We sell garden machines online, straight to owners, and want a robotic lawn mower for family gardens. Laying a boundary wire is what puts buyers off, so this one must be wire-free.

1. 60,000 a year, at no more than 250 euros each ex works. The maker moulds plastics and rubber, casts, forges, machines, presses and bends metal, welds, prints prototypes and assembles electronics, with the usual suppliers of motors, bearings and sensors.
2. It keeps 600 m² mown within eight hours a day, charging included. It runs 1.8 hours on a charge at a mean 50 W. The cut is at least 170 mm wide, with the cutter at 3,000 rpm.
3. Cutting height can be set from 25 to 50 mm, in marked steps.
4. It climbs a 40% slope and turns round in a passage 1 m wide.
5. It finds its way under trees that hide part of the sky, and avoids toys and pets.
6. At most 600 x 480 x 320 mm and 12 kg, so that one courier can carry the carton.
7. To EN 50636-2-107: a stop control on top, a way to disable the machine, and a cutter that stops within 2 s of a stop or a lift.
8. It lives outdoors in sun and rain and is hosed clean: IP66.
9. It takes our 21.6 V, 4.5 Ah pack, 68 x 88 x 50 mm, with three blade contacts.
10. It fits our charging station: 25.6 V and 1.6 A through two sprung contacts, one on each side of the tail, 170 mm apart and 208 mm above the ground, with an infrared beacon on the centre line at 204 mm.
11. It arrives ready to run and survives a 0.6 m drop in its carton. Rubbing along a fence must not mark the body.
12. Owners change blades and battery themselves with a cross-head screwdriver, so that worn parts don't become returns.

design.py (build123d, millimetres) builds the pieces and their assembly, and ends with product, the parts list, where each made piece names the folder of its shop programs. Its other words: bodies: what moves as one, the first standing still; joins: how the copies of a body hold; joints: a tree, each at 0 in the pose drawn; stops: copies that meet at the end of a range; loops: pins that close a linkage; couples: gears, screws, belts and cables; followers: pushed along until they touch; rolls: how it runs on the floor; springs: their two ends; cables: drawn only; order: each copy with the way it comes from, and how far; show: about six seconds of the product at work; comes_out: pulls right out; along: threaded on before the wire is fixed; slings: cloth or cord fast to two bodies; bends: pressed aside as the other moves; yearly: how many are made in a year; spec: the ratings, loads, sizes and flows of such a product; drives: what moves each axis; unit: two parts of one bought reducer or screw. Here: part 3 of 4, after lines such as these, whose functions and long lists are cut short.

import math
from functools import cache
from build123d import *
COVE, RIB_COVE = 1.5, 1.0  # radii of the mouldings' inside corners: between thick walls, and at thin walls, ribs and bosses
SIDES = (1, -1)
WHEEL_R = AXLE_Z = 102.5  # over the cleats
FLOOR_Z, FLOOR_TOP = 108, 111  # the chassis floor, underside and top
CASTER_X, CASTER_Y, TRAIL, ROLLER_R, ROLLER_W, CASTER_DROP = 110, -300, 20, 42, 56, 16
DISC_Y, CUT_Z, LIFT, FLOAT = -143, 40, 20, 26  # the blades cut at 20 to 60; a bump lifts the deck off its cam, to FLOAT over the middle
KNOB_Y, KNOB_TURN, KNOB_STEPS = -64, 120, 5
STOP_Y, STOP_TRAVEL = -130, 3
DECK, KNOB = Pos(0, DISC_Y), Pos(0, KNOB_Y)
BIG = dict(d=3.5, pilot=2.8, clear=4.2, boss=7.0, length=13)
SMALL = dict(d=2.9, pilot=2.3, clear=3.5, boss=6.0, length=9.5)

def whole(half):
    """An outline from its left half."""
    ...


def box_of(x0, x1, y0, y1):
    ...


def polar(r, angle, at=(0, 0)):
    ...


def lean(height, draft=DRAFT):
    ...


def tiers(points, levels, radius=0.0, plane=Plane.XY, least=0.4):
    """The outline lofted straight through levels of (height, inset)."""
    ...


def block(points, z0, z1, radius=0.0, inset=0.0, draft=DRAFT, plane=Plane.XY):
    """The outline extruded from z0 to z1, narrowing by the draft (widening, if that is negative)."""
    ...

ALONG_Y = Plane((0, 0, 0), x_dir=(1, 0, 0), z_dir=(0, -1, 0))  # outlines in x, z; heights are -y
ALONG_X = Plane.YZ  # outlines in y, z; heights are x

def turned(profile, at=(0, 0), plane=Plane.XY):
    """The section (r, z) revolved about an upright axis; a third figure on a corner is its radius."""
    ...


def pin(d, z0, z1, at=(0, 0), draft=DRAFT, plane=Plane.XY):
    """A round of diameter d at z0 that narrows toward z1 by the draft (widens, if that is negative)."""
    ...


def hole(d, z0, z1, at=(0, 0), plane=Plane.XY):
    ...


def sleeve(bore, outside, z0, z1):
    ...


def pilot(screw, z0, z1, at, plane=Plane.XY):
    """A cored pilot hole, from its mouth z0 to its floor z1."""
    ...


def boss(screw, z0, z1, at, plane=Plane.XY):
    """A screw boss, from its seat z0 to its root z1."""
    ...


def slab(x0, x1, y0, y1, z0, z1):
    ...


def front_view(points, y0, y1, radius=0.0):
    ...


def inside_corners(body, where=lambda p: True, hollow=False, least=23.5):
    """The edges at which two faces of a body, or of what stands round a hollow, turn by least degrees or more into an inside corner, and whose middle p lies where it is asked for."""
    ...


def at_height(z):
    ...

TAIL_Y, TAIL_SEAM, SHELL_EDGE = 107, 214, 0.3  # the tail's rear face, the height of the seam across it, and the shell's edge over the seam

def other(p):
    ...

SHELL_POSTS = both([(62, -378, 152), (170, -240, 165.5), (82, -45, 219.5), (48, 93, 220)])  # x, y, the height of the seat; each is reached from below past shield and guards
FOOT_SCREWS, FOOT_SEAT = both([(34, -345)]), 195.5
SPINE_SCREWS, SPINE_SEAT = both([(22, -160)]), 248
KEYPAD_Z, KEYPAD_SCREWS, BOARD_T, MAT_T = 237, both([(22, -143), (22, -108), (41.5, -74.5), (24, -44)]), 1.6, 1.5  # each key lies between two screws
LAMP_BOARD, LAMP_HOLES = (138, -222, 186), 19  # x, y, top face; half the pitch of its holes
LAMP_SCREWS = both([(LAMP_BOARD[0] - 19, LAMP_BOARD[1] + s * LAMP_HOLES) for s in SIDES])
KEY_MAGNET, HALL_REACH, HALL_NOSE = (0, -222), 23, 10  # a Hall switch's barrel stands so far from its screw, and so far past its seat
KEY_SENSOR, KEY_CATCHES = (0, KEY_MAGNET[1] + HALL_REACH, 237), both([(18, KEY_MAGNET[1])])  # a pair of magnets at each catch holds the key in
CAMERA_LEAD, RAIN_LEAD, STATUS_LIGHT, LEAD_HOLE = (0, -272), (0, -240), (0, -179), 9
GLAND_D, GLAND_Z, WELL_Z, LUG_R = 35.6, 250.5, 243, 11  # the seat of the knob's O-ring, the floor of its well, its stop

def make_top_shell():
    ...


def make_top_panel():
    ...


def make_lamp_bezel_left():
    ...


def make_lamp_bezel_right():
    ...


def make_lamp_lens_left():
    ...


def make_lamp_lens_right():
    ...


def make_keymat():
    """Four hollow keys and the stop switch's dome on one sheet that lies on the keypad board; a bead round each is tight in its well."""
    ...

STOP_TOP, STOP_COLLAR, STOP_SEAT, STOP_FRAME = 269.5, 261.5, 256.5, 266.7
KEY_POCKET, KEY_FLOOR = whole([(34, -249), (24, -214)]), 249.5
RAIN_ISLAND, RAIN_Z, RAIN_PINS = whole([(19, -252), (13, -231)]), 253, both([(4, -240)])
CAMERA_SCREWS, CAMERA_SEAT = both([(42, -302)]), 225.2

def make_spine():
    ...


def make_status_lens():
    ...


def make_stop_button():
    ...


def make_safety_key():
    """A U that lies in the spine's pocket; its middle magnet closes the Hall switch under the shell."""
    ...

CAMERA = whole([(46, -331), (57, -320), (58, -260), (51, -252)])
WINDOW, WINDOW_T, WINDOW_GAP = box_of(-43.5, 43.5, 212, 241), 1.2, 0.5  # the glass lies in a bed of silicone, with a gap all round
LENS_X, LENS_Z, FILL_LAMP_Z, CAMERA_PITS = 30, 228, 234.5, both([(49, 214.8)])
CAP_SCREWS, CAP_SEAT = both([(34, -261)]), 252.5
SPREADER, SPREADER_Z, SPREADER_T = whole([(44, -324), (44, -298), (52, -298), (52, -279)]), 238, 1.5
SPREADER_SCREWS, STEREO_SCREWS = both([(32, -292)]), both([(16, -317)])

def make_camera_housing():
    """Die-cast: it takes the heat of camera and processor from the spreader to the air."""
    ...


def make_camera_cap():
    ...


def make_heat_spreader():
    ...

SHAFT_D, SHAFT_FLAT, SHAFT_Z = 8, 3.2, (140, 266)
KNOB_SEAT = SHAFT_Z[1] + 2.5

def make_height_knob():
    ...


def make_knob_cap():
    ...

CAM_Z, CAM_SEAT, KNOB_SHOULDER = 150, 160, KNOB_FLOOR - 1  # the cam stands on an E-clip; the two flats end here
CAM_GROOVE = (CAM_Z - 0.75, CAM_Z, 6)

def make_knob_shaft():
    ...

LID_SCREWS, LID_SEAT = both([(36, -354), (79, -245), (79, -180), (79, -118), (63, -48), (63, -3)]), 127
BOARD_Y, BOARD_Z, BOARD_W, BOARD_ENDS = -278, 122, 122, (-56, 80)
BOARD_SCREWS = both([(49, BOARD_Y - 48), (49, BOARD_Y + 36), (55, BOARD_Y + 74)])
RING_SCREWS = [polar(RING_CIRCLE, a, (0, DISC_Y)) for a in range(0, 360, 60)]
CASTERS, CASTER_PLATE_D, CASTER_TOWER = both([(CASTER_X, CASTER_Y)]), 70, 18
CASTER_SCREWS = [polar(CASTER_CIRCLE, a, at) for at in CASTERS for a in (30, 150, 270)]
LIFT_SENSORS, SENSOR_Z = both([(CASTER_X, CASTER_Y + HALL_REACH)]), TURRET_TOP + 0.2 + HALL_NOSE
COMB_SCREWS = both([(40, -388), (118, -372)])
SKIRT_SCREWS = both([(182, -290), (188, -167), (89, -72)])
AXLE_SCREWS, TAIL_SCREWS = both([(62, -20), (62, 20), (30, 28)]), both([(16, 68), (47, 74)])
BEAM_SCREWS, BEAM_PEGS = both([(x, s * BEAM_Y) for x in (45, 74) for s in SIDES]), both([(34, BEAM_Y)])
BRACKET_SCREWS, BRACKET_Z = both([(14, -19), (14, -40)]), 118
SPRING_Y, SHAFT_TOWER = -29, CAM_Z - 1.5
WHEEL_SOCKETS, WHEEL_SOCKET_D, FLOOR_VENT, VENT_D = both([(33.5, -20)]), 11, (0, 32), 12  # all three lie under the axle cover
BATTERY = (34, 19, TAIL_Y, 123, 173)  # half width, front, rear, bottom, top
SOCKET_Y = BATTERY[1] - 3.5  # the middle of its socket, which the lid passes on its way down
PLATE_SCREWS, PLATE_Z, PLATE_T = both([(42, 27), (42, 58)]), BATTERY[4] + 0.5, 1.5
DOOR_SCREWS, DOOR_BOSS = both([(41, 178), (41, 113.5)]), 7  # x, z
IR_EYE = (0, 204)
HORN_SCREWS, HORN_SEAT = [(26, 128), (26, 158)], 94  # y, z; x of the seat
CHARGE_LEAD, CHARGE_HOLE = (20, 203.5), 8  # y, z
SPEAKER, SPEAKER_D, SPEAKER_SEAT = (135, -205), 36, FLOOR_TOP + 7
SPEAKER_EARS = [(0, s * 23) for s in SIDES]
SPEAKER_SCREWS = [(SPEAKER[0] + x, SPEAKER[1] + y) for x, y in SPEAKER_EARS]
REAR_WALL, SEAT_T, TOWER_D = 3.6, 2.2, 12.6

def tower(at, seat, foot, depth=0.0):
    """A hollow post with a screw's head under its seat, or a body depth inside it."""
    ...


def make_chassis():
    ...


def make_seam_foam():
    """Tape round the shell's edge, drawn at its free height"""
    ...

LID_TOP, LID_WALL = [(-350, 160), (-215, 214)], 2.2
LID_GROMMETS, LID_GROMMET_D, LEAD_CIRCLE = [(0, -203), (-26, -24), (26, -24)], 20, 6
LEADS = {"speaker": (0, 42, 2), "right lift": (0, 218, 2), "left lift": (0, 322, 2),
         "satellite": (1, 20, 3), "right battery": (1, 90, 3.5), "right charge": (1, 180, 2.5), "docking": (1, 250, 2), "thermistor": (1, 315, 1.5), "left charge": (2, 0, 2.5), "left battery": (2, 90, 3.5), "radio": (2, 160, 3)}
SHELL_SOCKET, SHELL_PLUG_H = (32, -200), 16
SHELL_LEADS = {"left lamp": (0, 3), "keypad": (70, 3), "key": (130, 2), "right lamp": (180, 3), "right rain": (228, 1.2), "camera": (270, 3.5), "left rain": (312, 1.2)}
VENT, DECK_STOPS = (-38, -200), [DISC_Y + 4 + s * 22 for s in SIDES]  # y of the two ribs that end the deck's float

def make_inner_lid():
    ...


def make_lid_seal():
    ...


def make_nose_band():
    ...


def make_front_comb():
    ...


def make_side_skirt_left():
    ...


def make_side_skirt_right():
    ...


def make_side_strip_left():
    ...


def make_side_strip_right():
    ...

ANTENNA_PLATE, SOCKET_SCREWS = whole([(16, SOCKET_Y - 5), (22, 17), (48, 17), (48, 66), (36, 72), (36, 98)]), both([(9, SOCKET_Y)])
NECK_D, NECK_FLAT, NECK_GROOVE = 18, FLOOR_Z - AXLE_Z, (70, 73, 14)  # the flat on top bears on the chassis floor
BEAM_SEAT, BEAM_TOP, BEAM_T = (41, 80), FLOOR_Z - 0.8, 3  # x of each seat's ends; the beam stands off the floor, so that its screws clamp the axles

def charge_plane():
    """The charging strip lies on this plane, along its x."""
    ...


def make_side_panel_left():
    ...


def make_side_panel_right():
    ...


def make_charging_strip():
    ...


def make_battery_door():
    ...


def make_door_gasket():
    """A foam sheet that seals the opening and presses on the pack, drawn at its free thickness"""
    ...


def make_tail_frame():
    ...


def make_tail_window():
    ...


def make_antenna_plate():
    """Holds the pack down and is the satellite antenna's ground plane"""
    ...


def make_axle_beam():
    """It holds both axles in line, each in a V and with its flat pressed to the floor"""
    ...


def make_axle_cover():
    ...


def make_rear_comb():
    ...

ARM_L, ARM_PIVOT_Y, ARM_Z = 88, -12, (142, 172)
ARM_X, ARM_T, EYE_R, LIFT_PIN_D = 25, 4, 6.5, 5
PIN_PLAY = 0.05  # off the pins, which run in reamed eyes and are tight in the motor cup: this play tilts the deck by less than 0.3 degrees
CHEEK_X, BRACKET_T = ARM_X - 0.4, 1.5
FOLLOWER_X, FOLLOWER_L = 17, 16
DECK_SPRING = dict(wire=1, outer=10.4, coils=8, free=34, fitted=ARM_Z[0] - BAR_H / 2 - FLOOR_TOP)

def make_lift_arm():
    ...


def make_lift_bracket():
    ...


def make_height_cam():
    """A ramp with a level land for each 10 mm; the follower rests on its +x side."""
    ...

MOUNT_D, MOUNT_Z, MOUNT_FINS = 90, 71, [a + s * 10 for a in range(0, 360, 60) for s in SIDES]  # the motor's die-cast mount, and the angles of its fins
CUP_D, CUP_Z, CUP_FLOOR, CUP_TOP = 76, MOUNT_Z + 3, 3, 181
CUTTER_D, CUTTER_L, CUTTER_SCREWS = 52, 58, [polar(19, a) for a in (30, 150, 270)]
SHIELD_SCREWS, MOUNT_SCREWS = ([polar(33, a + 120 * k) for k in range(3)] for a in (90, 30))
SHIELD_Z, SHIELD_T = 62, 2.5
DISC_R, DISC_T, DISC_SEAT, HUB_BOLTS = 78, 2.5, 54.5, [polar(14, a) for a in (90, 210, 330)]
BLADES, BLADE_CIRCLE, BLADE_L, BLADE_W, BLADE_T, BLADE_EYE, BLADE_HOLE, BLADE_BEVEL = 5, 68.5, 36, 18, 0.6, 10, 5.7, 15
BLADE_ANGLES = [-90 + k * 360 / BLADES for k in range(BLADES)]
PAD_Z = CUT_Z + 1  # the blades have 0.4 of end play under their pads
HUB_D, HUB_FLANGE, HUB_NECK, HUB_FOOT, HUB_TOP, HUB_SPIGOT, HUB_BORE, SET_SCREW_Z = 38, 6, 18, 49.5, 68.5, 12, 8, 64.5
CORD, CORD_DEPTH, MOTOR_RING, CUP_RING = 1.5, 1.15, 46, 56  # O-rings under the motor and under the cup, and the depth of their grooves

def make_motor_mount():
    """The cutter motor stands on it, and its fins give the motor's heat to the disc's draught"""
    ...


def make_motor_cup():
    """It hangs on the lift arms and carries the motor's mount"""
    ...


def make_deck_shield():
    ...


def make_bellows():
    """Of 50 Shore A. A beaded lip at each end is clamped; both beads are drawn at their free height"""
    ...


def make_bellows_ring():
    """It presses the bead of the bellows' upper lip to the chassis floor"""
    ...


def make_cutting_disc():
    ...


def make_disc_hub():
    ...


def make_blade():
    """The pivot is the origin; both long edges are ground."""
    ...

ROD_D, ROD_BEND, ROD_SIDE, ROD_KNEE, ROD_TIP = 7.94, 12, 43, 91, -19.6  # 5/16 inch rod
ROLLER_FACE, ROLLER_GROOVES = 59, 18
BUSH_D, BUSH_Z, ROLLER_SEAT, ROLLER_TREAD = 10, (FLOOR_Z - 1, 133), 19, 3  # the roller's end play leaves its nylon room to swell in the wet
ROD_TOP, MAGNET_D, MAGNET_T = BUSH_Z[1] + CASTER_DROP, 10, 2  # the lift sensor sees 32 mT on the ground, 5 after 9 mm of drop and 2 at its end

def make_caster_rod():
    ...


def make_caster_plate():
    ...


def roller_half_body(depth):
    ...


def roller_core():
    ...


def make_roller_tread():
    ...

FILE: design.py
def make_roller_half():
    """Two are welded face to face; a peg of each enters a socket of the other."""
    end = ROLLER_W / 2
    with BuildPart() as half:
        add(roller_core())
        add([roller_half_body(ROLLER_TREAD + 2.5), pin(ROLLER_FACE - 5, end - 8, end - 2.8)], mode=Mode.SUBTRACT)
        add(turned([(0, 0), (6.6, 0), (6.9, ROLLER_SEAT - 2.5), (9.5, ROLLER_SEAT - 2.5), (9.7, end - 1), (0, end - 1)]))
        add([pin(6.5, 0, end - 2, (0, s * 22), -1) for s in SIDES] + [pin(2.9, 0, -3, (0, 22), 2)])
        add([pin(8.2, 0, ROLLER_SEAT, draft=-0.55), pin(14, ROLLER_SEAT, end + 1, draft=-1), pin(3.3, 0, end - 2.5, (0, -22), 0.55), pin(3, end, 2.5, (0, 22), 0.5)], mode=Mode.SUBTRACT)
    return half.part


# ---------------------------------------------------------------- drive wheels; z runs outward from the mower's middle
AXLE_END, FLATS_END, NECK_END, STATOR_END, AXLE_STEP, AXLE_TIP, AXLE_BORE = 46, 94, 112, 144, 168, 182, 7
NOSE_Z, CONE_Z, DRUM_Z, DRUM_D, HUB_Z, FLANGE_D, FLANGE_T, COVER_T = 95, 105.5, 119, 69, 176, 92, 6, 3
PRESS, SLIP = 0.008, 0.02  # each bearing's turning outer ring is pressed in; its inner ring stands still and slides on to the axle
BEARING_SEAT, SEAL_SEAT, COVER_SEAT = 28 - PRESS, 26, 22 - PRESS
CLIP_GROOVE = NECK_END + 7, NECK_END + 8.1, 14.3  # the circlip behind the neck bearing holds the wheel on
LEAD_SLOT, LEAD_SLOT_W = (122, 138), 5  # the lead rises from the bore into the stator's hub in one wide bend
STATOR_BORE, STATOR_FLAT, STATOR_Z, CARRIER_BORE, CARRIER_FLATS, CARRIER_END = 13.5, 6, 126, 9.5, 8.1, 175
MODULE, SUN, PLANET, PINION = 0.5, 32, 44, 16  # teeth of the reducer: the sun drives each planet, whose pinion drives the ring
RING, GEAR_STEP = SUN + PLANET + PINION, 162.5
RING_SEAT, HUB_HOLES = (64, 157), 6  # the ring gear's diameter and shoulder
SPIGOT_D, SPIGOT_L, HUB_CHAMFER = RING_SEAT[0] - 0.06, 4, 1.4 * CORD  # the cover's O-ring lies in the chamfer
HUB_SCREWS = [polar(40.5, k * 360 / HUB_HOLES) for k in range(HUB_HOLES)]
RIM_R, RIM_IN, RIM_OUT, TREAD_R, CLEATS = 85, 146, 202, 89.5, 15
TRIM_SCREWS, TRIM_SEAT = [polar(72, a) for a in (0, 120, 240)], 194
CAP_Z, TRIM_R, TRIM_T = RIM_OUT + 2.2, 76.5, 2.4


def axle_profile():
    neck, (g0, g1, groove) = NECK_D / 2, NECK_GROOVE
    profile = [(neck - 0.5, AXLE_END), (neck, AXLE_END + 0.5), (neck, g0), (groove / 2, g0), (groove / 2, g1), (neck, g1), (neck, NECK_END - 1), (neck - 0.5, NECK_END)]
    # seats of the neck bearing, the stator, the rotor's bearings, the planet carrier and the cover's bearing, each with a lead-in
    carrier = CARRIER_BORE + 0.06
    for d, end, tip in ((15 - SLIP, STATOR_Z, 14.5), (STATOR_BORE + 0.035, STATOR_END, 12.4), (10 - SLIP, AXLE_STEP, carrier), (carrier, CARRIER_END, 9), (8 - SLIP, AXLE_TIP, 7.2)):
        profile += [(d / 2, profile[-1][1]), (d / 2, end - 0.6), (tip / 2, end)]
    return list(dict.fromkeys(profile))


def make_wheel_axle():
    """Stands still: the stator's lead leaves through it"""
    with BuildPart() as axle:
        add(turned([(0, AXLE_END), *axle_profile(), (0, AXLE_TIP)]))
        add([turned([(0, AXLE_END), (AXLE_BORE / 2, AXLE_END), (AXLE_BORE / 2, STATOR_Z), (0, STATOR_Z + 2.1)]), sleeve(CLIP_GROOVE[2], 16, *CLIP_GROOVE[:2])], mode=Mode.SUBTRACT)
        with BuildSketch(Plane.YZ):
            with Locations((0, sum(LEAD_SLOT) / 2)):
                SlotOverall(LEAD_SLOT[1] - LEAD_SLOT[0], LEAD_SLOT_W, rotation=90)
        extrude(amount=10, mode=Mode.SUBTRACT)
        flats = (NECK_FLAT, AXLE_END, FLATS_END), (-STATOR_FLAT, STATOR_Z + 0.5, STATOR_END), *((s * CARRIER_FLATS / 2, AXLE_STEP, AXLE_TIP) for s in SIDES)
        add([slab(x, math.copysign(10, x), -10, 10, z0, z1) for x, z0, z1 in flats], mode=Mode.SUBTRACT)
    return axle.part


def hub_bore(stock=0.0):
    """The hub shell's inside, from the lip past seal, bearing, motor room and ring gear to the mouth; stock is left on what is bored."""
    ring, shoulder = RING_SEAT[0] / 2, RING_SEAT[1]
    s, d, seal, seat, lead_in = stock, stock * 0.6, SEAL_SEAT / 2, BEARING_SEAT / 2, 0.0 if stock else 0.5
    mouth = lambda r, z: [(r, z - lead_in), (r + lead_in, z)][:1 + (not stock)]
    return [(9.8, NOSE_Z), (10.1, NECK_END - 4 + s), (seal - s - d, NECK_END - 4 + s), *mouth(seal - s, NECK_END + s), (seat - s - d, NECK_END + s), *mouth(seat - s, DRUM_Z + 3.5), (29.5, DRUM_Z + 3.5), (30.5, DRUM_Z + 4.5),
            (31.2, shoulder + s), (ring - s - d * 0.6, shoulder + s), (ring - s + d * 0.5, HUB_Z - HUB_CHAMFER), (ring + HUB_CHAMFER, HUB_Z + s)]


def hub_shell(stock=0.0):
    r = DRUM_D / 2
    with BuildPart() as shell:
        add(turned([(14.6, NOSE_Z), (15, CONE_Z), (16, CONE_Z), (17.5, DRUM_Z - 1), (18.5, DRUM_Z), (r - 1.5, DRUM_Z), (r, DRUM_Z + 1.5), (r + 0.9, HUB_Z - FLANGE_T - 1), (r + 1.9, HUB_Z - FLANGE_T), (FLANGE_D / 2 + stock * 0.5, HUB_Z - FLANGE_T), (FLANGE_D / 2 + stock, HUB_Z + stock), *hub_bore(stock)[::-1]]))
        with PolarLocations(0, 12):
            add(block(box_of(15, r - 3, -1.3, 1.3), DRUM_Z + 1, CONE_Z + 1, draft=2) & turned([(0, CONE_Z + 1), (16.5, CONE_Z + 1), (r - 2, DRUM_Z + 1), (0, DRUM_Z + 1)]))
    return shell.part


def make_hub_shell():
    with BuildPart() as shell:
        add(hub_shell())
        with Locations(*[(x, y, HUB_Z) for x, y in HUB_SCREWS]):
            Hole(2, FLANGE_T)  # M4
    return shell.part


def hub_cover(stock=0.0):
    top, low, ring, seat, s, d = HUB_Z + COVER_T, AXLE_TIP - 7, SPIGOT_D / 2, COVER_SEAT / 2, stock, stock * 0.6
    with BuildPart() as cover:
        add(turned([(0, AXLE_TIP + 1), (8.6, AXLE_TIP + 1), (8.7, AXLE_TIP - s), (seat - s - d, AXLE_TIP - s), *([(seat - s, low)] if stock else [(seat, low + 0.5), (seat + 0.5, low)]), (14.3, low), (14.5, HUB_Z), (28.6, HUB_Z),
                    (28.9, HUB_Z - SPIGOT_L), *([(ring + s - d, HUB_Z - SPIGOT_L)] if stock else [(ring - 0.5, HUB_Z - SPIGOT_L), (ring, HUB_Z - SPIGOT_L + 0.5)]), (ring + s, HUB_Z - s),
                    (FLANGE_D / 2 + s, HUB_Z - s), (FLANGE_D / 2 + s / 2, top), (14.3, top), (14, AXLE_TIP + 2.5), (13, AXLE_TIP + 3.5), (0, AXLE_TIP + 3.5)]))
        add([pin(4.6, HUB_Z - 1, top, at, -2) for at in HUB_SCREWS], mode=Mode.SUBTRACT)
    return cover.part


def make_hub_cover():
    return hub_cover()


def rim_face(z):
    return RIM_R - lean(RIM_OUT - z)


def make_wheel_rim():
    seat, cup = HUB_Z + COVER_T, FLANGE_D / 2 + 1.2
    with BuildPart() as rim:
        add(turned([(0, seat), (cup, seat), (cup + 0.6, RIM_IN + 4), (56, RIM_IN + 4), (57, RIM_IN + 2.5), (78, RIM_IN + 2.5), (79, RIM_IN), (rim_face(RIM_IN), RIM_IN), (RIM_R, RIM_OUT), (RIM_R - 2.6, RIM_OUT),
                    (rim_face(RIM_IN) - 2.6, RIM_IN + 5.2), (58, RIM_IN + 5.2), (57, RIM_IN + 6.7), (cup + 3.2, RIM_IN + 6.7), (cup + 2.6, seat + 3), (0, seat + 3)]))
        fillet(inside_corners(rim, at_height(seat)), RIB_COVE)  # clear of the hub cover's edge
        fillet(inside_corners(rim), COVE)
        with PolarLocations(0, 6, 30):
            add(block(box_of(cup + 1.6, RIM_R - 2, -1.1, 1.1), RIM_IN + 4.8, seat, draft=0.5))
        add([tower(at, TRIM_SEAT, RIM_IN + 4) for at in TRIM_SCREWS])
        fillet(inside_corners(rim, lambda p: p.Z < seat - 1), RIB_COVE)
        add([tower(at, TRIM_SEAT, RIM_IN + 1, SEAT_T) for at in TRIM_SCREWS] + rim_holes(), mode=Mode.SUBTRACT)
    return rim.part


def rim_holes():
    """The hub cover's boss centres the wheel, and its three screw heads key it."""
    seat = HUB_Z + COVER_T
    return [hole(29, seat, seat + 3), *(hole(8 if k % 2 else 4.5, seat, seat + 3, at) for k, at in enumerate(HUB_SCREWS)), *(hole(SMALL["clear"], TRIM_SEAT - SEAT_T, TRIM_SEAT, at) for at in TRIM_SCREWS)]


def make_tyre():
    middle, out = (RIM_IN + RIM_OUT) / 2, RIM_OUT + 1
    cleat = [(TREAD_R - 3, -4.6), (WHEEL_R, -1.3), (WHEEL_R, 1.3), (TREAD_R - 3, 4.6)]
    with BuildPart() as tyre:
        add(turned([(rim_face(RIM_IN), RIM_IN), (TREAD_R - 1.8, RIM_IN), (TREAD_R - 0.4, middle - 14), (TREAD_R, middle), (TREAD_R - 0.4, middle + 14), (TREAD_R - 1.8, out), (RIM_R, out), (RIM_R, RIM_OUT)]))
        for start, z0, z1 in ((0, middle, RIM_IN), (180 / CLEATS, middle, out)):  # two staggered rows
            with PolarLocations(0, CLEATS, start):
                add(block(cleat, z0, z1, draft=0.5))
    return tyre.part


def cap_line(sink):
    return [(0, CAP_Z + 3.6 - sink), (31.6, CAP_Z + 3.6 - sink), (32 - sink * 0.2, CAP_Z + 3.6 - (sink or 0.6)), (32.6, CAP_Z + 3.6 - sink), (35.5 - sink * 0.5, CAP_Z + 3.2 - sink), (39 - sink * 0.9, CAP_Z - 1 - sink * 0.4),
            (41 - sink * 0.6, CAP_Z - 4.5 - sink), (45 + sink * 0.3, CAP_Z - 4.5 - sink), (53 + sink * 0.3, CAP_Z - sink), (RIM_R - 0.3, CAP_Z - sink)]


def make_wheel_cap():
    with BuildPart() as cap:
        add(turned(cap_line(0) + [p for k, p in enumerate(cap_line(CAP_Z - RIM_OUT)) if k not in (1, 2, 3)][::-1]))
        add(turned([(RIM_R - 5, RIM_OUT + 1), (RIM_R - 3.4, RIM_OUT + 1), (RIM_R - 3.6, RIM_OUT - 3), (RIM_R - 4.9, RIM_OUT - 3)]))  # stiffens its edge
        fillet(inside_corners(cap, at_height(RIM_OUT)), RIB_COVE * 0.8)
        fillet(inside_corners(cap, lambda p: p.Z < CAP_Z + 2), COVE)
        add([hole(SMALL["boss"] + 0.7, RIM_OUT - 1, CAP_Z + 1, at) for at in TRIM_SCREWS], mode=Mode.SUBTRACT)
    return cap.part


def make_trim_ring():
    tab = [(66, -5), (74, -9.5), (RIM_R, -8.5), (RIM_R, 8.5), (74, 9.5), (66, 5)]
    with BuildPart() as ring:
        add(turned([(TRIM_R, CAP_Z), (RIM_R - 0.3, CAP_Z), (RIM_R - 0.4, CAP_Z + 1), (RIM_R - 2.5, CAP_Z + TRIM_T), (TRIM_R + 0.2, CAP_Z + TRIM_T)]))
        with PolarLocations(0, len(TRIM_SCREWS)):
            add(tiers(tab, [(CAP_Z, 0), (CAP_Z + TRIM_T - 0.2, 0.1), (CAP_Z + 3.6, 1.5)], 2))
        add([boss(SMALL, TRIM_SEAT, CAP_Z + 1, at) for at in TRIM_SCREWS])
        add([pilot(SMALL, TRIM_SEAT, CAP_Z + 1, at) for at in TRIM_SCREWS], mode=Mode.SUBTRACT)
    return ring.part


# ---------------------------------------------------------------- boards and springs
KEYPAD = whole([(14, -186), (14, -149), (30, -149), (30, -104), (53, -102), (53, -47), (30, -38)])
KEYPAD_HOLE, BOARD_HOLE = 12, 3.2
LAMP_OUTLINE, LAMP_BOARD_HOLES = box_of(-24, 9, -24, 24), [(-19, s * LAMP_HOLES) for s in SIDES]
MAIN_OUTLINE, MAIN_HOLES = box_of(-BOARD_W / 2, BOARD_W / 2, *BOARD_ENDS), [(x, y - BOARD_Y) for x, y in BOARD_SCREWS]
# sockets on the boards, in each board's own coordinates
MOTOR_PLUGS, HALL_Y = {"right": (-37, 31), "cutter": (0, 31), "left": (37, 31)}, 48
PLUGS = {"battery": (-44, 66), "charge": (43, 72), "thermistor": (19, 48), "keypad": (-32, -49), "satellite": (-16, -49), "radio": (-4, -49), "camera": (8, -49), "rain": (18, -49), "speaker": (26, -49), "key": (35, -49),
         "left lamp": (55, -33), "left lift": (55, -23), "right lamp": (-55, -33), "right lift": (-55, -23), "docking": (-55, -12)}
KEYPAD_PLUG, LAMP_PLUG = (10.2, -164), (-20, 0)
STOP_SPRING = dict(wire=0.8, outer=11, coils=4, free=20, fitted=STOP_TOP - 2 - STOP_SEAT)


def bare_board(outline, holes):
    with BuildPart() as board:
        add(block(outline, 0, BOARD_T, draft=0))
        add([hole(d, 0, BOARD_T, at) for at, d in holes], mode=Mode.SUBTRACT)
    return board.part


def make_main_board():
    return bare_board(MAIN_OUTLINE, [(at, BOARD_HOLE) for at in MAIN_HOLES])


def make_keypad_board():
    return bare_board(KEYPAD, [((0, KNOB_Y), KEYPAD_HOLE), *((at, BOARD_HOLE) for at in KEYPAD_SCREWS)])


def make_lamp_board():
    return bare_board(LAMP_OUTLINE, [(at, BOARD_HOLE) for at in LAMP_BOARD_HOLES])


def coil(spring):
    return sleeve(spring["outer"] - 2 * spring["wire"], spring["outer"], 0, spring["fitted"])


def make_stop_spring():
    return coil(STOP_SPRING)


def make_deck_spring():
    return coil(DECK_SPRING)


# ---------------------------------------------------------------- bought parts
def screw(shank, head, recess):
    """shank and head: (r, z) from the tip to the crown; recess: a solid that the driver enters."""
    with BuildPart() as body:
        add(turned([(0, shank[0][1]), *shank, *head, (0, head[-1][1])]))
        add(recess, mode=Mode.SUBTRACT)
    return body.part


def socket(across_flats, z0, z1):
    return block([polar(across_flats / math.sqrt(3), 60 * k) for k in range(6)], z0, z1, draft=0)


def cross(size, z0, z1):
    return [slab(-size, size, -0.35, 0.35, z0, z1), slab(-0.35, 0.35, -size, size, z0, z1)]


def make_tapping_screw(size):
    r, length = size["d"] / 2, size["length"]
    return screw([(r * 0.2, -length), (r, 1.6 * r - length), (r, 0)], [(r * 1.89, 0), (r * 1.89, r * 0.96), (r * 1.27, r * 1.66)], cross(r, r * 0.7, 4))


def make_cap_screw(length):  # ISO 4762 M4
    return screw([(1.55, -length), (2, 0.5 - length), (2, 0)], [(3.5, 0), (3.5, 3.6), (3.15, 4)], socket(3, 1.8, 4))


def make_button_screw():  # ISO 7380 M4 x 10
    return screw([(1.55, -10), (2, -9.5), (2, 0)], [(3.8, 0), (3.8, 0.5), (3, 1.6), (1.8, 2.2)], socket(2.5, 0.9, 2.2))


def make_pan_screw():  # ISO 7045 M3 x 6
    return screw([(1.15, -6), (1.5, -5.6), (1.5, 0)], [(2.8, 0), (2.8, 1.1), (1.7, 2.4)], cross(1.4, 1, 2.4))


def make_set_screw():  # ISO 4026 M4 x 5
    return screw([(1.3, -5), (2, -4.3)], [(2, 0)], socket(2, -2, 0))


def make_blade_screw():
    return screw([(1.55, -7), (2, -6.5), (2, -1), (2.7, -1), (2.7, 0)], [(4.5, 0), (4.5, 0.8), (2.6, 2.4)], cross(2, 0.8, 2.4))


def bearing(bore, outside, width):
    """Inner and outer ring."""
    race = bore + 0.32 * (outside - bore)
    return sleeve(bore, race, 0, width), sleeve(race + 0.2, outside, 0, width)

def make_wheel_stator():
    with BuildPart() as stator:
        add([sleeve(STATOR_BORE, 30, STATOR_Z, STATOR_END - 1), sleeve(29, 47, STATOR_Z - 1.5, STATOR_END)])
        add(slab(-STATOR_FLAT, -STATOR_BORE, -4, 4, STATOR_Z + 1, STATOR_END - 1))  # the flat that keys it
        add(slab(0, 13.5, -LEAD_SLOT_W / 2, LEAD_SLOT_W / 2, STATOR_Z, LEAD_SLOT[1]), mode=Mode.SUBTRACT)
        with PolarLocations(0, 18):
            add(slab(20, 25.8, -3, 3, STATOR_Z + 1, STATOR_END - 2))
    return stator.part


def make_wheel_rotor():
    z, seat = STATOR_END, (19 - PRESS) / 2
    return turned([(26.5, STATOR_Z), (30, STATOR_Z), (30, z + 3), (12, z + 3), (12, z + 12.5), (6.2, z + 12.5), (6.2, z + 22), (5.3, z + 22), (5.3, z + 10.6), (8, z + 10.6), (8, z + 10), (seat, z + 10), (seat, z + 1), (26.5, z + 1)])


def pitch_circle(teeth):
    return teeth * MODULE


def make_ring_gear():
    """The gears of the reducer are drawn at their pitch circles."""
    r, z, pitch, room = (RING_SEAT[0] + 0.09) / 2, RING_SEAT[1], pitch_circle(RING) / 2, pitch_circle(SUN / 2 + PLANET) + 0.7
    return turned([(8.5, z), (r, z), (r, HUB_Z - 4.3), (28.5, HUB_Z - 4.3), (28.5, AXLE_STEP - 0.3), (pitch, AXLE_STEP - 0.3), (pitch, GEAR_STEP + 0.3), (room, GEAR_STEP + 0.3), (room, z + 1), (8.5, z + 1)])


def make_planet_carrier():
    with BuildPart() as carrier:
        add([hole(54, AXLE_STEP, AXLE_STEP + 5), hole(12, AXLE_STEP, CARRIER_END)])
        with PolarLocations(pitch_circle(SUN + PLANET) / 2, 3):
            add([hole(pitch_circle(PLANET) - 0.3, RING_SEAT[1] + 1.5, GEAR_STEP), hole(pitch_circle(PINION) - 0.3, GEAR_STEP, AXLE_STEP)])
        add(hole(CARRIER_BORE, AXLE_STEP, CARRIER_END) & slab(-CARRIER_FLATS / 2, CARRIER_FLATS / 2, -6, 6, AXLE_STEP, CARRIER_END), mode=Mode.SUBTRACT)
    return carrier.part


def make_cutter_motor():
    z, r = CUP_Z, CUTTER_D / 2
    with BuildPart() as motor:
        add(turned([(4.1, MOUNT_Z + 0.5), (11, MOUNT_Z + 0.5), (11, z), (r, z), (r, z + CUTTER_L - 3), (r - 3, z + CUTTER_L), (0, z + CUTTER_L), (0, z + 52), (4.1, z + 52), (4.1, z + 46), (15, z + 46), (15, z + 12), (4.1, z + 12)]))
        add([hole(4, z, z + 9, at) for at in CUTTER_SCREWS], mode=Mode.SUBTRACT)
    return motor.part


def make_cutter_rotor():
    z = CUP_Z
    with BuildPart() as rotor:
        add([hole(8, 50, z + 51.9), hole(29, z + 12.1, z + 45.9)])
        add(slab(HUB_NECK / 2 - 5.5, 5, -4, 4, SET_SCREW_Z - 3, SET_SCREW_Z + 3), mode=Mode.SUBTRACT)  # the flat ends short of the tip, so the hub can't slide off
    return rotor.part


def make_lift_pin():
    """Its head lies on z = 0; the groove takes an E-clip."""
    r, grip = (LIFT_PIN_D - PIN_PLAY) / 2, 2 * (ARM_X + ARM_T) + 0.4
    return turned([(0, 1.6), (4, 1.6), (4, 0), (r, 0), (r, -grip), (2, -grip), (2, -grip - 0.75), (r, -grip - 0.75), (r, -grip - 2), (r - 0.5, -grip - 2.5), (0, -grip - 2.5)])


def make_e_clip(groove, outside):  # DIN 6799
    return sleeve(groove, outside, 0, 0.7) - block([(0, -0.4 * groove), (outside / 2 + 0.5, -0.6 * groove), (outside / 2 + 0.5, 0.6 * groove), (0, 0.4 * groove)], 0, 1, draft=0)


def make_o_ring(bore, cord):
    return Solid.make_torus((bore + cord) / 2, cord / 2)


def make_circlip():  # DIN 471 15
    z, _, groove = CLIP_GROOVE
    return sleeve(groove, 18.5, z, z + 1) - slab(-10, 0, -1, 1, z, z + 1)


def make_flanged_bush():
    return turned([(4.02, 0), (7.5, 0), (7.5, 1), (BUSH_D / 2 + 0.025, 1), (BUSH_D / 2 + 0.025, 6.5), (BUSH_D / 2 - 0.2, 7), (4.02, 7)])


def make_hall_switch():
    """Its lug is screwed down at the origin; the barrel looks along -z."""
    with BuildPart() as switch:
        add([block(box_of(-4, HALL_REACH + 4, -4, 4), 0, 2.5, 2, draft=0), hole(7, -HALL_NOSE, 0, (HALL_REACH, 0))])
        add(hole(3.3, 0, 3), mode=Mode.SUBTRACT)
    return switch.part


def make_speaker():
    seat = SPEAKER_SEAT - FLOOR_TOP
    with BuildPart() as speaker:
        add(turned([(15.5, 0), (SPEAKER_D / 2, 0), (SPEAKER_D / 2, seat + 2), (10, 12), (0, 12), (0, 4), (15.5, 1)]))
        add(block(box_of(-4.5, 4.5, -27, 27), seat, seat + 2, 3, draft=0))
        add([hole(SMALL["clear"], seat, seat + 2, at) for at in SPEAKER_EARS], mode=Mode.SUBTRACT)
    return speaker.part


def make_docking_receiver():
    """Its barbed nose clips into the tail's wall."""
    return turned([(0, 0), (3.8, 0), (4.5, 0.75), (4, 0.75), (4, 2.4), (6, 2.4), (6, 10), (0, 10)])


WHEEL_PLUG = 11, 21  # the length of its arm, and how far that lies from the panel


def make_breather_vent(panel):
    r = VENT_D / 2
    return turned([(4.6, -panel - 2.8), (r - 0.4, -panel - 2.8), (r + 0.5, -panel), (r, -panel), (r, 0), (8, 0), (8, 4), (0, 5), (0, 2), (4.6, 2)])


def make_panel_socket(d, panel):
    """It snaps into a hole of diameter d from +z, where its flange seals; the plug's nose enters its mouth."""
    r = d / 2
    return turned([(0, -panel - 4), (r - 0.5, -panel - 4), (r + 0.5, -panel), (r, -panel), (r, 0), (r + 1.5, 0), (r + 1.5, 2), (r - 1.5, 2), (r - 1.5, -3), (0, -3)])


def plug_body(d, height):
    """For the socket of diameter d; its nose is tight in the mouth by its seal."""
    r = d / 2
    return turned([(0, -3), (r - 1.9, -3), (r - 1.47, -2.4), (r - 1.47, 2), (r + 0.5, 2), (r + 0.5, height), (0, height)])


def make_wheel_plug():
    """An angle plug; the lead leaves along +x."""
    with BuildPart() as plug:
        add([plug_body(WHEEL_SOCKET_D, 14), hole(8, 14, WHEEL_PLUG[1] + 3.8), hole(7, 0, WHEEL_PLUG[0], (0, WHEEL_PLUG[1]), ALONG_X)])
    return plug.part


def pierced(rubber, leads):
    """Each lead, a place and a diameter, is tight in its hole."""
    return rubber - [hole(0.95 * d, -20, 20, at) for at, d in leads]


def make_lid_grommet(number):
    """Drawn free, like the bungs: larger than its hole by the squeeze."""
    r, panel = LID_GROMMET_D / 2 + 0.6, LID_WALL
    body = turned([(0, -1.5), (r - 0.8, -1.5), (r + 0.4, 0), (r, 0), (r, panel), (r + 1.5, panel), (r + 0.5, panel + 1.5), (0, panel + 1.5)])
    return pierced(body, [(polar(LEAD_CIRCLE, angle), d) for k, angle, d in LEADS.values() if k == number])


def make_bung(hole_d, squeeze, length, leads):
    return pierced(hole(hole_d + 2 * squeeze, 0, length), leads)


CONTACT_X, CONTACT_Z = 14, 161
CONTACTS = [Pos(x) for x in (CONTACT_X, -CONTACT_X, 0)]  # the two poles and the thermistor


def make_battery_contact():
    return slab(-0.4, 0.4, SOCKET_Y - 2.5, BATTERY[1] + 8, CONTACT_Z - 3, CONTACT_Z + 3)


def make_battery_pack():
    half, front, rear, bottom, top = BATTERY
    with BuildPart() as pack:
        add(front_view(box_of(-half, half, bottom, top), front, rear, 4))
        add(slab(-16, 16, rear - 8, rear, bottom + 20, bottom + 30), mode=Mode.SUBTRACT)  # finger pull
        add([place * make_battery_contact() for place in CONTACTS], mode=Mode.SUBTRACT)
    return pack.part


def make_battery_socket():
    with BuildPart() as plug:
        add(slab(-15, 15, SOCKET_Y - 3.5, BATTERY[1], PLATE_Z - 17, PLATE_Z))
        add([hole(3, PLATE_Z - 6, PLATE_Z, at) for at in SOCKET_SCREWS] + [place * make_battery_contact() for place in CONTACTS], mode=Mode.SUBTRACT)
    return plug.part


def make_stereo_camera():
    front = CAMERA[0][1] + 3.5
    with BuildPart() as camera:
        add([slab(-38, 38, -323, -311, LENS_Z - 6.5, SPREADER_Z), slab(-16, 16, front, -322, FILL_LAMP_Z - 3, SPREADER_Z - 0.2)])
        add([hole(13, 322, -front, (s * LENS_X, LENS_Z), ALONG_Y) for s in SIDES])
        add([hole(3, SPREADER_Z - 6, SPREADER_Z, at) for at in STEREO_SCREWS] + [hole(7, -front - 1, -front, (s * LENS_X, LENS_Z), ALONG_Y) for s in SIDES], mode=Mode.SUBTRACT)
    return camera.part


def make_satellite_antenna():
    with BuildPart() as antenna:
        add([slab(-27, 27, -27, 27, 0, 8), block(box_of(-22, 22, -22, 22), 8, 14, 3, draft=0), block(box_of(-17, 17, -17, 17), 14, 18, 3, draft=0)])
    return antenna.part


# ---------------------------------------------------------------- places
def facing(point, way, x=None):
    """A place whose z points that way; a screw's head looks along it."""
    return Plane(point, x_dir=x, z_dir=way).location


UP, DOWN, LEFT, RIGHT, FRONT, BACK = (0, 0, 1), (0, 0, -1), (1, 0, 0), (-1, 0, 0), (0, -1, 0), (0, 1, 0)
WHEELS = [facing((0, 0, AXLE_Z), way, UP) for way in (LEFT, RIGHT)]
STEMS = [Pos(x, y) for x, y in CASTERS]
ROLLERS = [stem * facing((0, TRAIL, ROLLER_R), LEFT, UP) for stem in STEMS]
BLADE_PLACES = [DECK * Rot(0, 0, a) * Pos(BLADE_CIRCLE, 0, CUT_Z) for a in BLADE_ANGLES]
LIFT_PINS = [(y, z) for y in (ARM_PIVOT_Y, ARM_PIVOT_Y - ARM_L) for z in ARM_Z]
LID_Z, PLATE_TOP = LID_TOP[1][1], PLATE_Z + PLATE_T
ANTENNA_Y, RADIO = 68, box_of(-20, 20, 19, 38)
MOTOR_LEAD, CHARGE_BUNG_X, RAIN_WIRES = 4, 79.5, [x / 2 for x, _ in RAIN_PINS]
FLIP = Rot(180, 0, 0)


def screws(spots, z, way, place=Pos()):
    return [place * facing((p[0], p[1], z), way) for p in spots]


def charge_place(side):
    plane = charge_plane()
    return plane.location if side > 0 else facing(other(plane.origin), other(plane.z_dir), other(plane.x_dir))


if __name__ == "__main__":
    big, small, cap_screw, long_screw, button_screw, pan_screw = make_tapping_screw(BIG), make_tapping_screw(SMALL), make_cap_screw(8), make_cap_screw(12), make_button_screw(), make_pan_screw()
    inner_6902, outer_6902 = bearing(15, 28, 7)
    inner_608, outer_608 = bearing(8, 22, 7)
    inner_6800, outer_6800 = bearing(10, 19, 5)
    washer, collar, hall, bush = sleeve(4.3, 12, 0, 1), sleeve(ROD_D - 0.07, 12, 0, 3.5), make_hall_switch(), make_flanged_bush()
    copies = lambda places, piece: [place * piece for place in places]
    assembly = Compound(children=[
        Pos() * make_chassis(),  # Chassis-1
        Pos() * make_top_shell(),  # Top shell-1
        Pos() * make_seam_foam(),  # Seam foam-1
        Pos() * make_top_panel(),  # Top panel-1
        Pos(*STATUS_LIGHT, 241) * hole(LEAD_HOLE - 0.1, 0, 18),  # Light pipe-1
        Pos(*RAIN_LEAD, 231) * make_bung(LEAD_HOLE, 0.6, 6, [((x, 0), SHELL_LEADS["left rain"][1]) for x in RAIN_WIRES]),  # Rain bung-1
        Pos(*CAMERA_LEAD, 221) * make_bung(LEAD_HOLE, 0.6, 16, [((0, 0), SHELL_LEADS["camera"][1])]),  # Camera bung-1
        Pos(*KEY_MAGNET, KEY_SENSOR[2] + 0.5) * sleeve(6.8, LEAD_HOLE + 0.3, 0, 4),  # Sensor sleeve-1
        Pos() * make_lamp_bezel_left(),  # Lamp bezel left-1
        Pos() * make_lamp_bezel_right(),  # Lamp bezel right-1
        Pos() * make_lamp_lens_left(),  # Lamp lens left-1
        Pos() * make_lamp_lens_right(),  # Lamp lens right-1
        *copies([Pos(s * LAMP_BOARD[0], LAMP_BOARD[1], LAMP_BOARD[2] - BOARD_T) * Rot(0, 0, 90 - 90 * s) for s in SIDES], make_lamp_board()),  # Lamp board
        *copies(screws(LAMP_SCREWS, LAMP_BOARD[2] - BOARD_T, DOWN), small),  # Lamp screw
        Pos() * make_keymat(),  # Keymat-1
        Pos(0, 0, KEYPAD_Z) * make_keypad_board(),  # Keypad board-1
        *copies(screws(KEYPAD_SCREWS, KEYPAD_Z, DOWN), small),  # Keypad screw
        facing(KEY_SENSOR, DOWN, FRONT) * hall,  # Key sensor-1
        facing((*KEY_SENSOR[:2], KEY_SENSOR[2] - 2.5), DOWN) * small,  # Key sensor screw-1
        *copies([facing((x, y, z - SEAT_T), DOWN) for x, y, z in SHELL_POSTS], big),  # Shell screw
        Pos() * make_spine(),  # Spine-1
        *copies(screws(FOOT_SCREWS, FOOT_SEAT, UP), big),  # Foot screw
        *copies(screws(SPINE_SCREWS, SPINE_SEAT, DOWN), big),  # Spine screw
        Pos() * make_status_lens(),  # Status lens-1
        *copies(screws(RAIN_PINS, RAIN_Z, UP), turned([(0, -6), (1, -6), (1, 0), (2, 0), (1.7, 1), (0, 1.5)])),  # Rain pin
        Pos() * make_stop_button(),  # Stop button-1
        Pos(0, STOP_Y, STOP_SEAT) * make_stop_spring(),  # Stop spring-1
        Pos() * make_safety_key(),  # Safety key-1
        Pos(*KEY_MAGNET, KEY_FLOOR + 0.2) * hole(6, 0, 3),  # Key magnet-1
        *copies([Pos(x, y, KEY_FLOOR + z) for z in (0.2, -2) for x, y in KEY_CATCHES], hole(4, 0, 2)),  # Catch magnet
        Pos() * make_camera_housing(),  # Camera housing-1
        *copies(screws(CAMERA_SCREWS, CAMERA_SEAT, UP), small),  # Camera screw
        Pos() * block(WINDOW, -CAMERA[0][1] - 0.5, -CAMERA[0][1] - 0.5 - WINDOW_T, 2, WINDOW_GAP, 0, ALONG_Y),  # Camera window-1
        Pos(0, 0, SPREADER_Z) * make_heat_spreader(),  # Heat spreader-1
        *copies(screws(SPREADER_SCREWS, SPREADER_Z + SPREADER_T, UP), small),  # Spreader screw
        Pos() * make_stereo_camera(),  # Stereo camera-1
        *copies(screws(STEREO_SCREWS, SPREADER_Z + SPREADER_T, UP), pan_screw),  # Stereo screw
        Pos(0, -298, SPREADER_Z + SPREADER_T) * slab(-22, 22, -13, 13, 0, 4.5),  # Vision processor-1
        Pos() * make_camera_cap(),  # Camera cap-1
        *copies(screws(CAP_SCREWS, CAP_SEAT, UP), small),  # Cap screw
        KNOB * make_height_knob(),  # Height knob-1
        KNOB * make_knob_cap(),  # Knob cap-1
        KNOB * Pos(0, 0, KNOB_SEAT) * button_screw,  # Knob screw-1
        KNOB * make_knob_shaft(),  # Knob shaft-1
        KNOB * make_height_cam(),  # Height cam-1
        KNOB * Pos(0, 0, CAM_Z - 0.7) * make_e_clip(CAM_GROOVE[2], 12),  # Cam clip-1
        Pos() * make_inner_lid(),  # Inner lid-1
        Pos() * make_lid_seal(),  # Lid seal-1
        *copies(screws(LID_SCREWS, LID_SEAT + 2.5, UP), big),  # Lid screw
        KNOB * sleeve(SHAFT_D - 0.4, 14.4, LID_Z + 0.5, LID_Z + 4.5),  # Knob seal-1
        KNOB * Pos(0, 0, GLAND_Z + 1.5) * make_o_ring(30, 3),  # Knob O-ring-1
        Pos(*LID_GROMMETS[0], LID_Z - LID_WALL) * make_lid_grommet(0),  # Front lid grommet-1
        Pos(*LID_GROMMETS[1], LID_Z - LID_WALL) * make_lid_grommet(1),  # Right lid grommet-1
        Pos(*LID_GROMMETS[2], LID_Z - LID_WALL) * make_lid_grommet(2),  # Left lid grommet-1
        Pos(*SHELL_SOCKET, LID_Z) * make_panel_socket(LID_GROMMET_D, LID_WALL),  # Shell socket-1
        Pos(*SHELL_SOCKET, LID_Z) * plug_body(LID_GROMMET_D, SHELL_PLUG_H),  # Shell plug-1
        *copies(screws(WHEEL_SOCKETS, FLOOR_Z, DOWN), make_panel_socket(WHEEL_SOCKET_D, FLOOR_TOP - FLOOR_Z)),  # Wheel socket
        *copies([facing((x, y, FLOOR_Z), DOWN, (-x, 0, 0)) for x, y in WHEEL_SOCKETS], make_wheel_plug()),  # Wheel plug
        *copies([facing((s * CHARGE_BUNG_X, *CHARGE_LEAD), (s, 0, 0)) for s in SIDES], make_bung(CHARGE_HOLE, 0.42, 5, [((0, 0), LEADS["left charge"][2])])),  # Charge bung
        Pos(*VENT, LID_Z) * make_breather_vent(LID_WALL),  # Breather vent-1
        facing((*FLOOR_VENT, FLOOR_Z), DOWN) * make_breather_vent(FLOOR_TOP - FLOOR_Z),  # Floor vent-1
        Pos(0, BOARD_Y, BOARD_Z) * make_main_board(),  # Main board-1
        *copies(screws(BOARD_SCREWS, BOARD_Z + BOARD_T, UP), small),  # Board screw
        *copies([facing((x, y, SENSOR_Z), UP, FRONT) for x, y in LIFT_SENSORS], hall),  # Lift sensor
        *copies(screws(LIFT_SENSORS, SENSOR_Z + 2.5, UP), small),  # Lift sensor screw
        Pos(*SPEAKER, FLOOR_TOP) * make_speaker(),  # Speaker-1
        *copies(screws(SPEAKER_SCREWS, SPEAKER_SEAT + 2, UP), small),  # Speaker screw
        Pos() * make_nose_band(),  # Nose band-1
        Pos() * make_front_comb(),  # Front comb-1
        *copies(screws(COMB_SCREWS, FLOOR_Z - SEAT_T, DOWN), big),  # Comb screw
        Pos() * make_side_skirt_left(),  # Side skirt left-1
        Pos() * make_side_skirt_right(),  # Side skirt right-1
        *copies(screws(SKIRT_SCREWS, FLOOR_Z - SEAT_T, DOWN), big),  # Skirt screw
        Pos() * make_side_strip_left(),  # Side strip left-1
        Pos() * make_side_strip_right(),  # Side strip right-1
        Pos() * make_side_panel_left(),  # Side panel left-1
        Pos() * make_side_panel_right(),  # Side panel right-1
        *copies([facing((s * (HORN_SEAT + 2.2), y, z), (s, 0, 0)) for s in SIDES for y, z in HORN_SCREWS], big),  # Panel screw
        *copies([charge_place(s) for s in SIDES], make_charging_strip()),  # Charging strip
        Pos() * make_tail_frame(),  # Tail frame-1
        Pos() * make_tail_window(),  # Tail window-1
        facing((IR_EYE[0], TAIL_Y - 0.4, IR_EYE[1]), FRONT) * make_docking_receiver(),  # Docking receiver-1
        Pos() * make_battery_pack(),  # Battery pack-1
        Pos() * make_battery_socket(),  # Battery socket-1
        *copies(CONTACTS, make_battery_contact()),  # Battery contact
        *copies(screws(SOCKET_SCREWS, PLATE_TOP, UP), pan_screw),  # Socket screw
        facing((0, TAIL_Y, (BATTERY[3] + BATTERY[4]) / 2), BACK, LEFT) * make_door_gasket(),  # Door gasket-1
        Pos() * make_battery_door(),  # Battery door-1
        *copies([facing((x, TAIL_Y + DOOR_BOSS + 2, z), BACK) for x, z in DOOR_SCREWS], small),  # Door screw
        Pos(0, 0, PLATE_Z) * make_antenna_plate(),  # Antenna plate-1
        *copies(screws(PLATE_SCREWS, PLATE_TOP, UP), small),  # Antenna plate screw
        Pos(0, ANTENNA_Y, PLATE_TOP) * make_satellite_antenna(),  # Satellite antenna-1
        Pos(0, 0, PLATE_TOP) * block(RADIO, 0, 7, 1, draft=0),  # Radio module-1
        Pos() * make_axle_beam(),  # Axle beam-1
        *copies(screws(BEAM_SCREWS, BEAM_TOP - BEAM_T, DOWN), big),  # Beam screw
        Pos() * make_axle_cover(),  # Axle cover-1
        *copies(screws(AXLE_SCREWS, FLOOR_Z - SEAT_T, DOWN), big),  # Axle screw
        Pos() * make_rear_comb(),  # Rear comb-1
        *copies(screws(TAIL_SCREWS, FLOOR_Z - SEAT_T, DOWN), big),  # Rear comb screw
        Pos(0, 0, BRACKET_Z) * make_lift_bracket(),  # Lift bracket-1
        *copies(screws(BRACKET_SCREWS, BRACKET_Z + BRACKET_T, UP), small),  # Bracket screw
        *copies([Pos(0, ARM_PIVOT_Y, z) for z in ARM_Z], make_lift_arm()),  # Lift arm
        *copies([facing((ARM_X + ARM_T + 0.2, y, z), LEFT) for y, z in LIFT_PINS], make_lift_pin()),  # Lift pin
        *copies([facing((-ARM_X - ARM_T - 0.225, y, z), RIGHT, DOWN) for y, z in LIFT_PINS], make_e_clip(4, 9)),  # Lift clip
        facing((FOLLOWER_X, KNOB_Y, ARM_Z[1]), LEFT) * hole(LIFT_PIN_D, 0, FOLLOWER_L),  # Follower pin-1
        Pos(0, SPRING_Y, FLOOR_TOP) * make_deck_spring(),  # Deck spring-1
        DECK * make_motor_cup(),  # Motor cup-1
        DECK * make_cutter_motor(),  # Cutter motor-1
        DECK * make_cutter_rotor(),  # Cutter rotor-1
        DECK * make_motor_mount(),  # Motor mount-1
        *copies(screws(MOUNT_SCREWS, MOUNT_Z, DOWN, DECK), big),  # Mount screw
        DECK * Pos(0, 0, CUP_Z - CORD_DEPTH / 2) * make_o_ring(MOTOR_RING, CORD),  # Motor O-ring-1
        DECK * Pos(0, 0, CUP_Z - CORD_DEPTH / 2) * make_o_ring(CUP_RING, CORD),  # Cup O-ring-1
        *copies(screws(CUTTER_SCREWS, MOUNT_Z, DOWN, DECK), button_screw),  # Motor screw
        DECK * make_deck_shield(),  # Deck shield-1
        *copies(screws(SHIELD_SCREWS, MOUNT_Z - SHIELD_T, DOWN, DECK), big),  # Shield screw
        DECK * make_bellows(),  # Bellows-1
        DECK * make_bellows_ring(),  # Bellows ring-1
        *copies(screws(RING_SCREWS, FLOOR_Z - SEAT_T, DOWN), small),  # Ring screw
        DECK * make_disc_hub(),  # Disc hub-1
        DECK * facing((HUB_NECK / 2 - 0.5, 0, SET_SCREW_Z), LEFT) * make_set_screw(),  # Hub set screw-1
        DECK * make_cutting_disc(),  # Cutting disc-1
        *copies(screws(HUB_BOLTS, DISC_SEAT - DISC_T, DOWN, DECK), cap_screw),  # Disc screw
        *copies([place * Pos(0, 0, PAD_Z - CUT_Z) * FLIP for place in BLADE_PLACES], sleeve(4, 5, -6, 0)),  # Blade insert
        *copies([place * FLIP for place in BLADE_PLACES], make_blade_screw()),  # Blade screw
        *copies(BLADE_PLACES, make_blade()),  # Blade
        *copies(STEMS, make_caster_plate()),  # Caster plate
        *copies(screws(CASTER_SCREWS, FLOOR_Z, DOWN), big),  # Caster screw
        *copies([stem * facing((0, 0, z), way) for stem in STEMS for z, way in zip(BUSH_Z, (UP, DOWN))], bush),  # Caster bush
        *copies(STEMS, make_caster_rod()),  # Caster rod
        *copies([stem * Pos(0, 0, BUSH_Z[0] - 3.5) for stem in STEMS], collar),  # Stem collar
        *copies([stem * Pos(0, 0, ROD_TOP) for stem in STEMS], washer),  # Stem washer
        *copies([stem * Pos(0, 0, ROD_TOP + 1) for stem in STEMS], sleeve(4.3, MAGNET_D, 0, MAGNET_T)),  # Lift magnet
        *copies([stem * Pos(0, 0, ROD_TOP + 1 + MAGNET_T) for stem in STEMS], button_screw),  # Stem screw
        *copies([roller * turn for roller in ROLLERS for turn in (Pos(), FLIP)], make_roller_half()),  # Roller half
        *copies([roller * turn for roller in ROLLERS for turn in (Pos(), FLIP)], make_roller_tread()),  # Roller tread
        *copies([roller * Pos(0, 0, -ROD_TIP) for roller in ROLLERS], collar),  # Roller collar
        *copies([roller * Pos(0, 0, ROD_TIP) * FLIP for roller in ROLLERS], washer),  # Roller washer
        *copies([roller * Pos(0, 0, ROD_TIP - 1) * FLIP for roller in ROLLERS], button_screw),  # Roller screw
        *copies(WHEELS, make_wheel_axle()),  # Wheel axle
        *copies([wheel * Pos(0, 0, AXLE_END) for wheel in WHEELS], make_bung(AXLE_BORE, 0.3, 6, [((0, 0), MOTOR_LEAD)])),  # Axle bung
        *copies(WHEELS, make_hub_shell()),  # Hub shell
        *copies(WHEELS, sleeve(NECK_D - 0.2, SEAL_SEAT + 0.3, NECK_END - 4, NECK_END - 0.2)),  # Hub seal
        *copies([wheel * Pos(0, 0, NECK_END) for wheel in WHEELS], inner_6902),  # Neck bearing inner ring
        *copies([wheel * Pos(0, 0, NECK_END) for wheel in WHEELS], outer_6902),  # Neck bearing outer ring
        *copies(WHEELS, make_circlip()),  # Axle clip
        *copies(WHEELS, make_wheel_stator()),  # Wheel stator
        *copies(WHEELS, make_wheel_rotor()),  # Wheel rotor
        *copies([wheel * Pos(0, 0, STATOR_END + z) for wheel in WHEELS for z in (0, 5)], inner_6800),  # Rotor bearing inner ring
        *copies([wheel * Pos(0, 0, STATOR_END + z) for wheel in WHEELS for z in (0, 5)], outer_6800),  # Rotor bearing outer ring
        *copies(WHEELS, sleeve(12.37, pitch_circle(SUN), RING_SEAT[1] + 1.5, STATOR_END + 22)),  # Sun gear
        *copies(WHEELS, make_planet_carrier()),  # Planet carrier
        *copies(WHEELS, make_ring_gear()),  # Ring gear
        *copies([wheel * Pos(0, 0, AXLE_TIP - 7) for wheel in WHEELS], inner_608),  # Cover bearing inner ring
        *copies([wheel * Pos(0, 0, AXLE_TIP - 7) for wheel in WHEELS], outer_608),  # Cover bearing outer ring
        *copies(WHEELS, make_hub_cover()),  # Hub cover
        *copies([wheel * Pos(0, 0, HUB_Z - 0.6) for wheel in WHEELS], make_o_ring(SPIGOT_D - 0.3, CORD)),  # Hub O-ring
        *copies([place for wheel in WHEELS for place in screws(HUB_SCREWS[1::2], HUB_Z + COVER_T, UP, wheel)], cap_screw),  # Hub cover screw
        *copies(WHEELS, make_wheel_rim()),  # Wheel rim
        *copies(WHEELS, make_tyre()),  # Tyre
        *copies([place for wheel in WHEELS for place in screws(HUB_SCREWS[::2], HUB_Z + COVER_T + 3, UP, wheel)], long_screw),  # Wheel screw
        *copies(WHEELS, make_wheel_cap()),  # Wheel cap
        *copies(WHEELS, make_trim_ring()),  # Trim ring
        *copies([place for wheel in WHEELS for place in screws(TRIM_SCREWS, TRIM_SEAT - SEAT_T, DOWN, wheel)], small),  # Trim screw
    ])


# ---------------------------------------------------------------- the product
GREY, DARK, MID, BLACK = "#96989b plastic", "#3a3b3e plastic", "#55575a plastic", "#1c1d1f plastic"
GEAR_RATIO = round(PLANET / SUN * RING / PINION, 2)
SIDE_NAMES, LID_GROMMET_NAMES = ("left", "right"), ("Front lid grommet", "Right lid grommet", "Left lid grommet")


def made(name, material, finish, **more):
    return {name: {"folder": name.lower().replace(" ", "_"), "material": material, "finish": finish, **more}}


def bought(names, what, **more):
    return {name: {"bought": what, **more} for name in names.split(", ")}


def rubber(*parts):
    return {name: {"bought": what, "material": "rubber EPDM", "finish": "black rubber"} for name, what in parts}


def n(name, *numbers):
    return [f"{name}-{k}" for k in numbers]


def upto(name, count):
    return n(name, *range(1, count + 1))


def share(name, k, each):
    """The copies that belong to wheel or caster k."""
    return n(name, *range((k - 1) * each + 1, k * each + 1))


def ones(names, k=1):
    return [f"{name}-{k}" for name in names.split(", ")]


def put(what, way, travel, **more):
    return {"put": what if isinstance(what, list) else [what], "from": list(way), "travel": travel, **more}

def group(name, first, *steps):
    return {"group": name, "steps": [{"put": first if isinstance(first, list) else [first]}, *steps]}


def tapped(d, pitch, spots, z0, z1):
    return [{"male": False, "d": d, "pitch": pitch, "from": [x, y, z0], "to": [x, y, z1]} for x, y in spots]


def bearing_rings(name, k):
    return [f"{name} bearing inner ring-{k}", f"{name} bearing outer ring-{k}"]


def wheel_steps(k):
    out, back = (LEFT, RIGHT) if k == 1 else (RIGHT, LEFT)
    return [
        # the sun gear is pressed on first, while an anvil reaches through the rotor's empty bearing seat
        group(f"rotor {k}", f"Wheel rotor-{k}", put(f"Sun gear-{k}", out, 15), put(bearing_rings("Rotor", 2 * k), back, 40), put(bearing_rings("Rotor", 2 * k - 1), back, 40)),
        group(f"hub cover {k}", f"Hub cover-{k}", put(bearing_rings("Cover", k), back, 20), put(f"Hub O-ring-{k}", back, 15)),
        group(f"rim {k}", f"Wheel rim-{k}", put(f"Tyre-{k}", out, 70)),
        group(f"wheel {k}", f"Hub shell-{k}", put(f"Hub seal-{k}", out, 80), put(bearing_rings("Neck", k), out, 80), put(f"Wheel axle-{k}", back, 95), put(f"Axle clip-{k}", out, 70), put(f"Wheel stator-{k}", out, 70), put(f"Axle bung-{k}", back, 15), put(f"@rotor {k}", out, 70),
              put(ones("Planet carrier, Ring gear", k), out, 40), put(f"@hub cover {k}", out, 30), put(share("Hub cover screw", k, 3), out, 25), put(f"@rim {k}", out, 60), put(share("Wheel screw", k, 3), out, 40),
              put(f"Wheel cap-{k}", out, 20), put(f"Trim ring-{k}", out, 25), put(share("Trim screw", k, 3), back, 70)),
    ]


def caster_steps(k):
    inner, outer = share("Roller half", k, 2)
    lower, upper = share("Caster bush", k, 2)
    return [
        *(group(half, half, put(tread, way, 35)) for half, tread, way in zip((inner, outer), share("Roller tread", k, 2), (LEFT, RIGHT))), group(f"roller {k}", f"@{inner}", put(f"@{outer}", RIGHT, 20)),
        group(f"pivot {k}", f"Caster plate-{k}", put(lower, DOWN, 15), put(upper, UP, 15)),
        group(f"rod {k}", f"Caster rod-{k}", put(f"Stem collar-{k}", UP, 55), put(f"Roller collar-{k}", RIGHT, 50), put(f"@pivot {k}", UP, 50), put(f"Stem washer-{k}", UP, 10), put(f"Lift magnet-{k}", UP, 10), put(f"Stem screw-{k}", UP, 20)),
        put(f"@rod {k}", DOWN, 90), put(share("Caster screw", k, 3), DOWN, 50), put(f"@roller {k}", DOWN, 60, path=[[-50, 0, 0], [0, 0, -60]]), put(f"Roller washer-{k}", RIGHT, 20), put(f"Roller screw-{k}", RIGHT, 25),
    ]


def panel_steps(k):
    side, way = SIDE_NAMES[k - 1], (LEFT, RIGHT)[k - 1]
    return [group(f"panel {k}", f"Side panel {side}-1", put(f"Charging strip-{k}", way, 15)), put(f"Charge bung-{k}", way, 15), put(f"@panel {k}", way, 40), put(share("Panel screw", k, 2), way, 30), put(f"Side strip {side}-1", way, 20)]
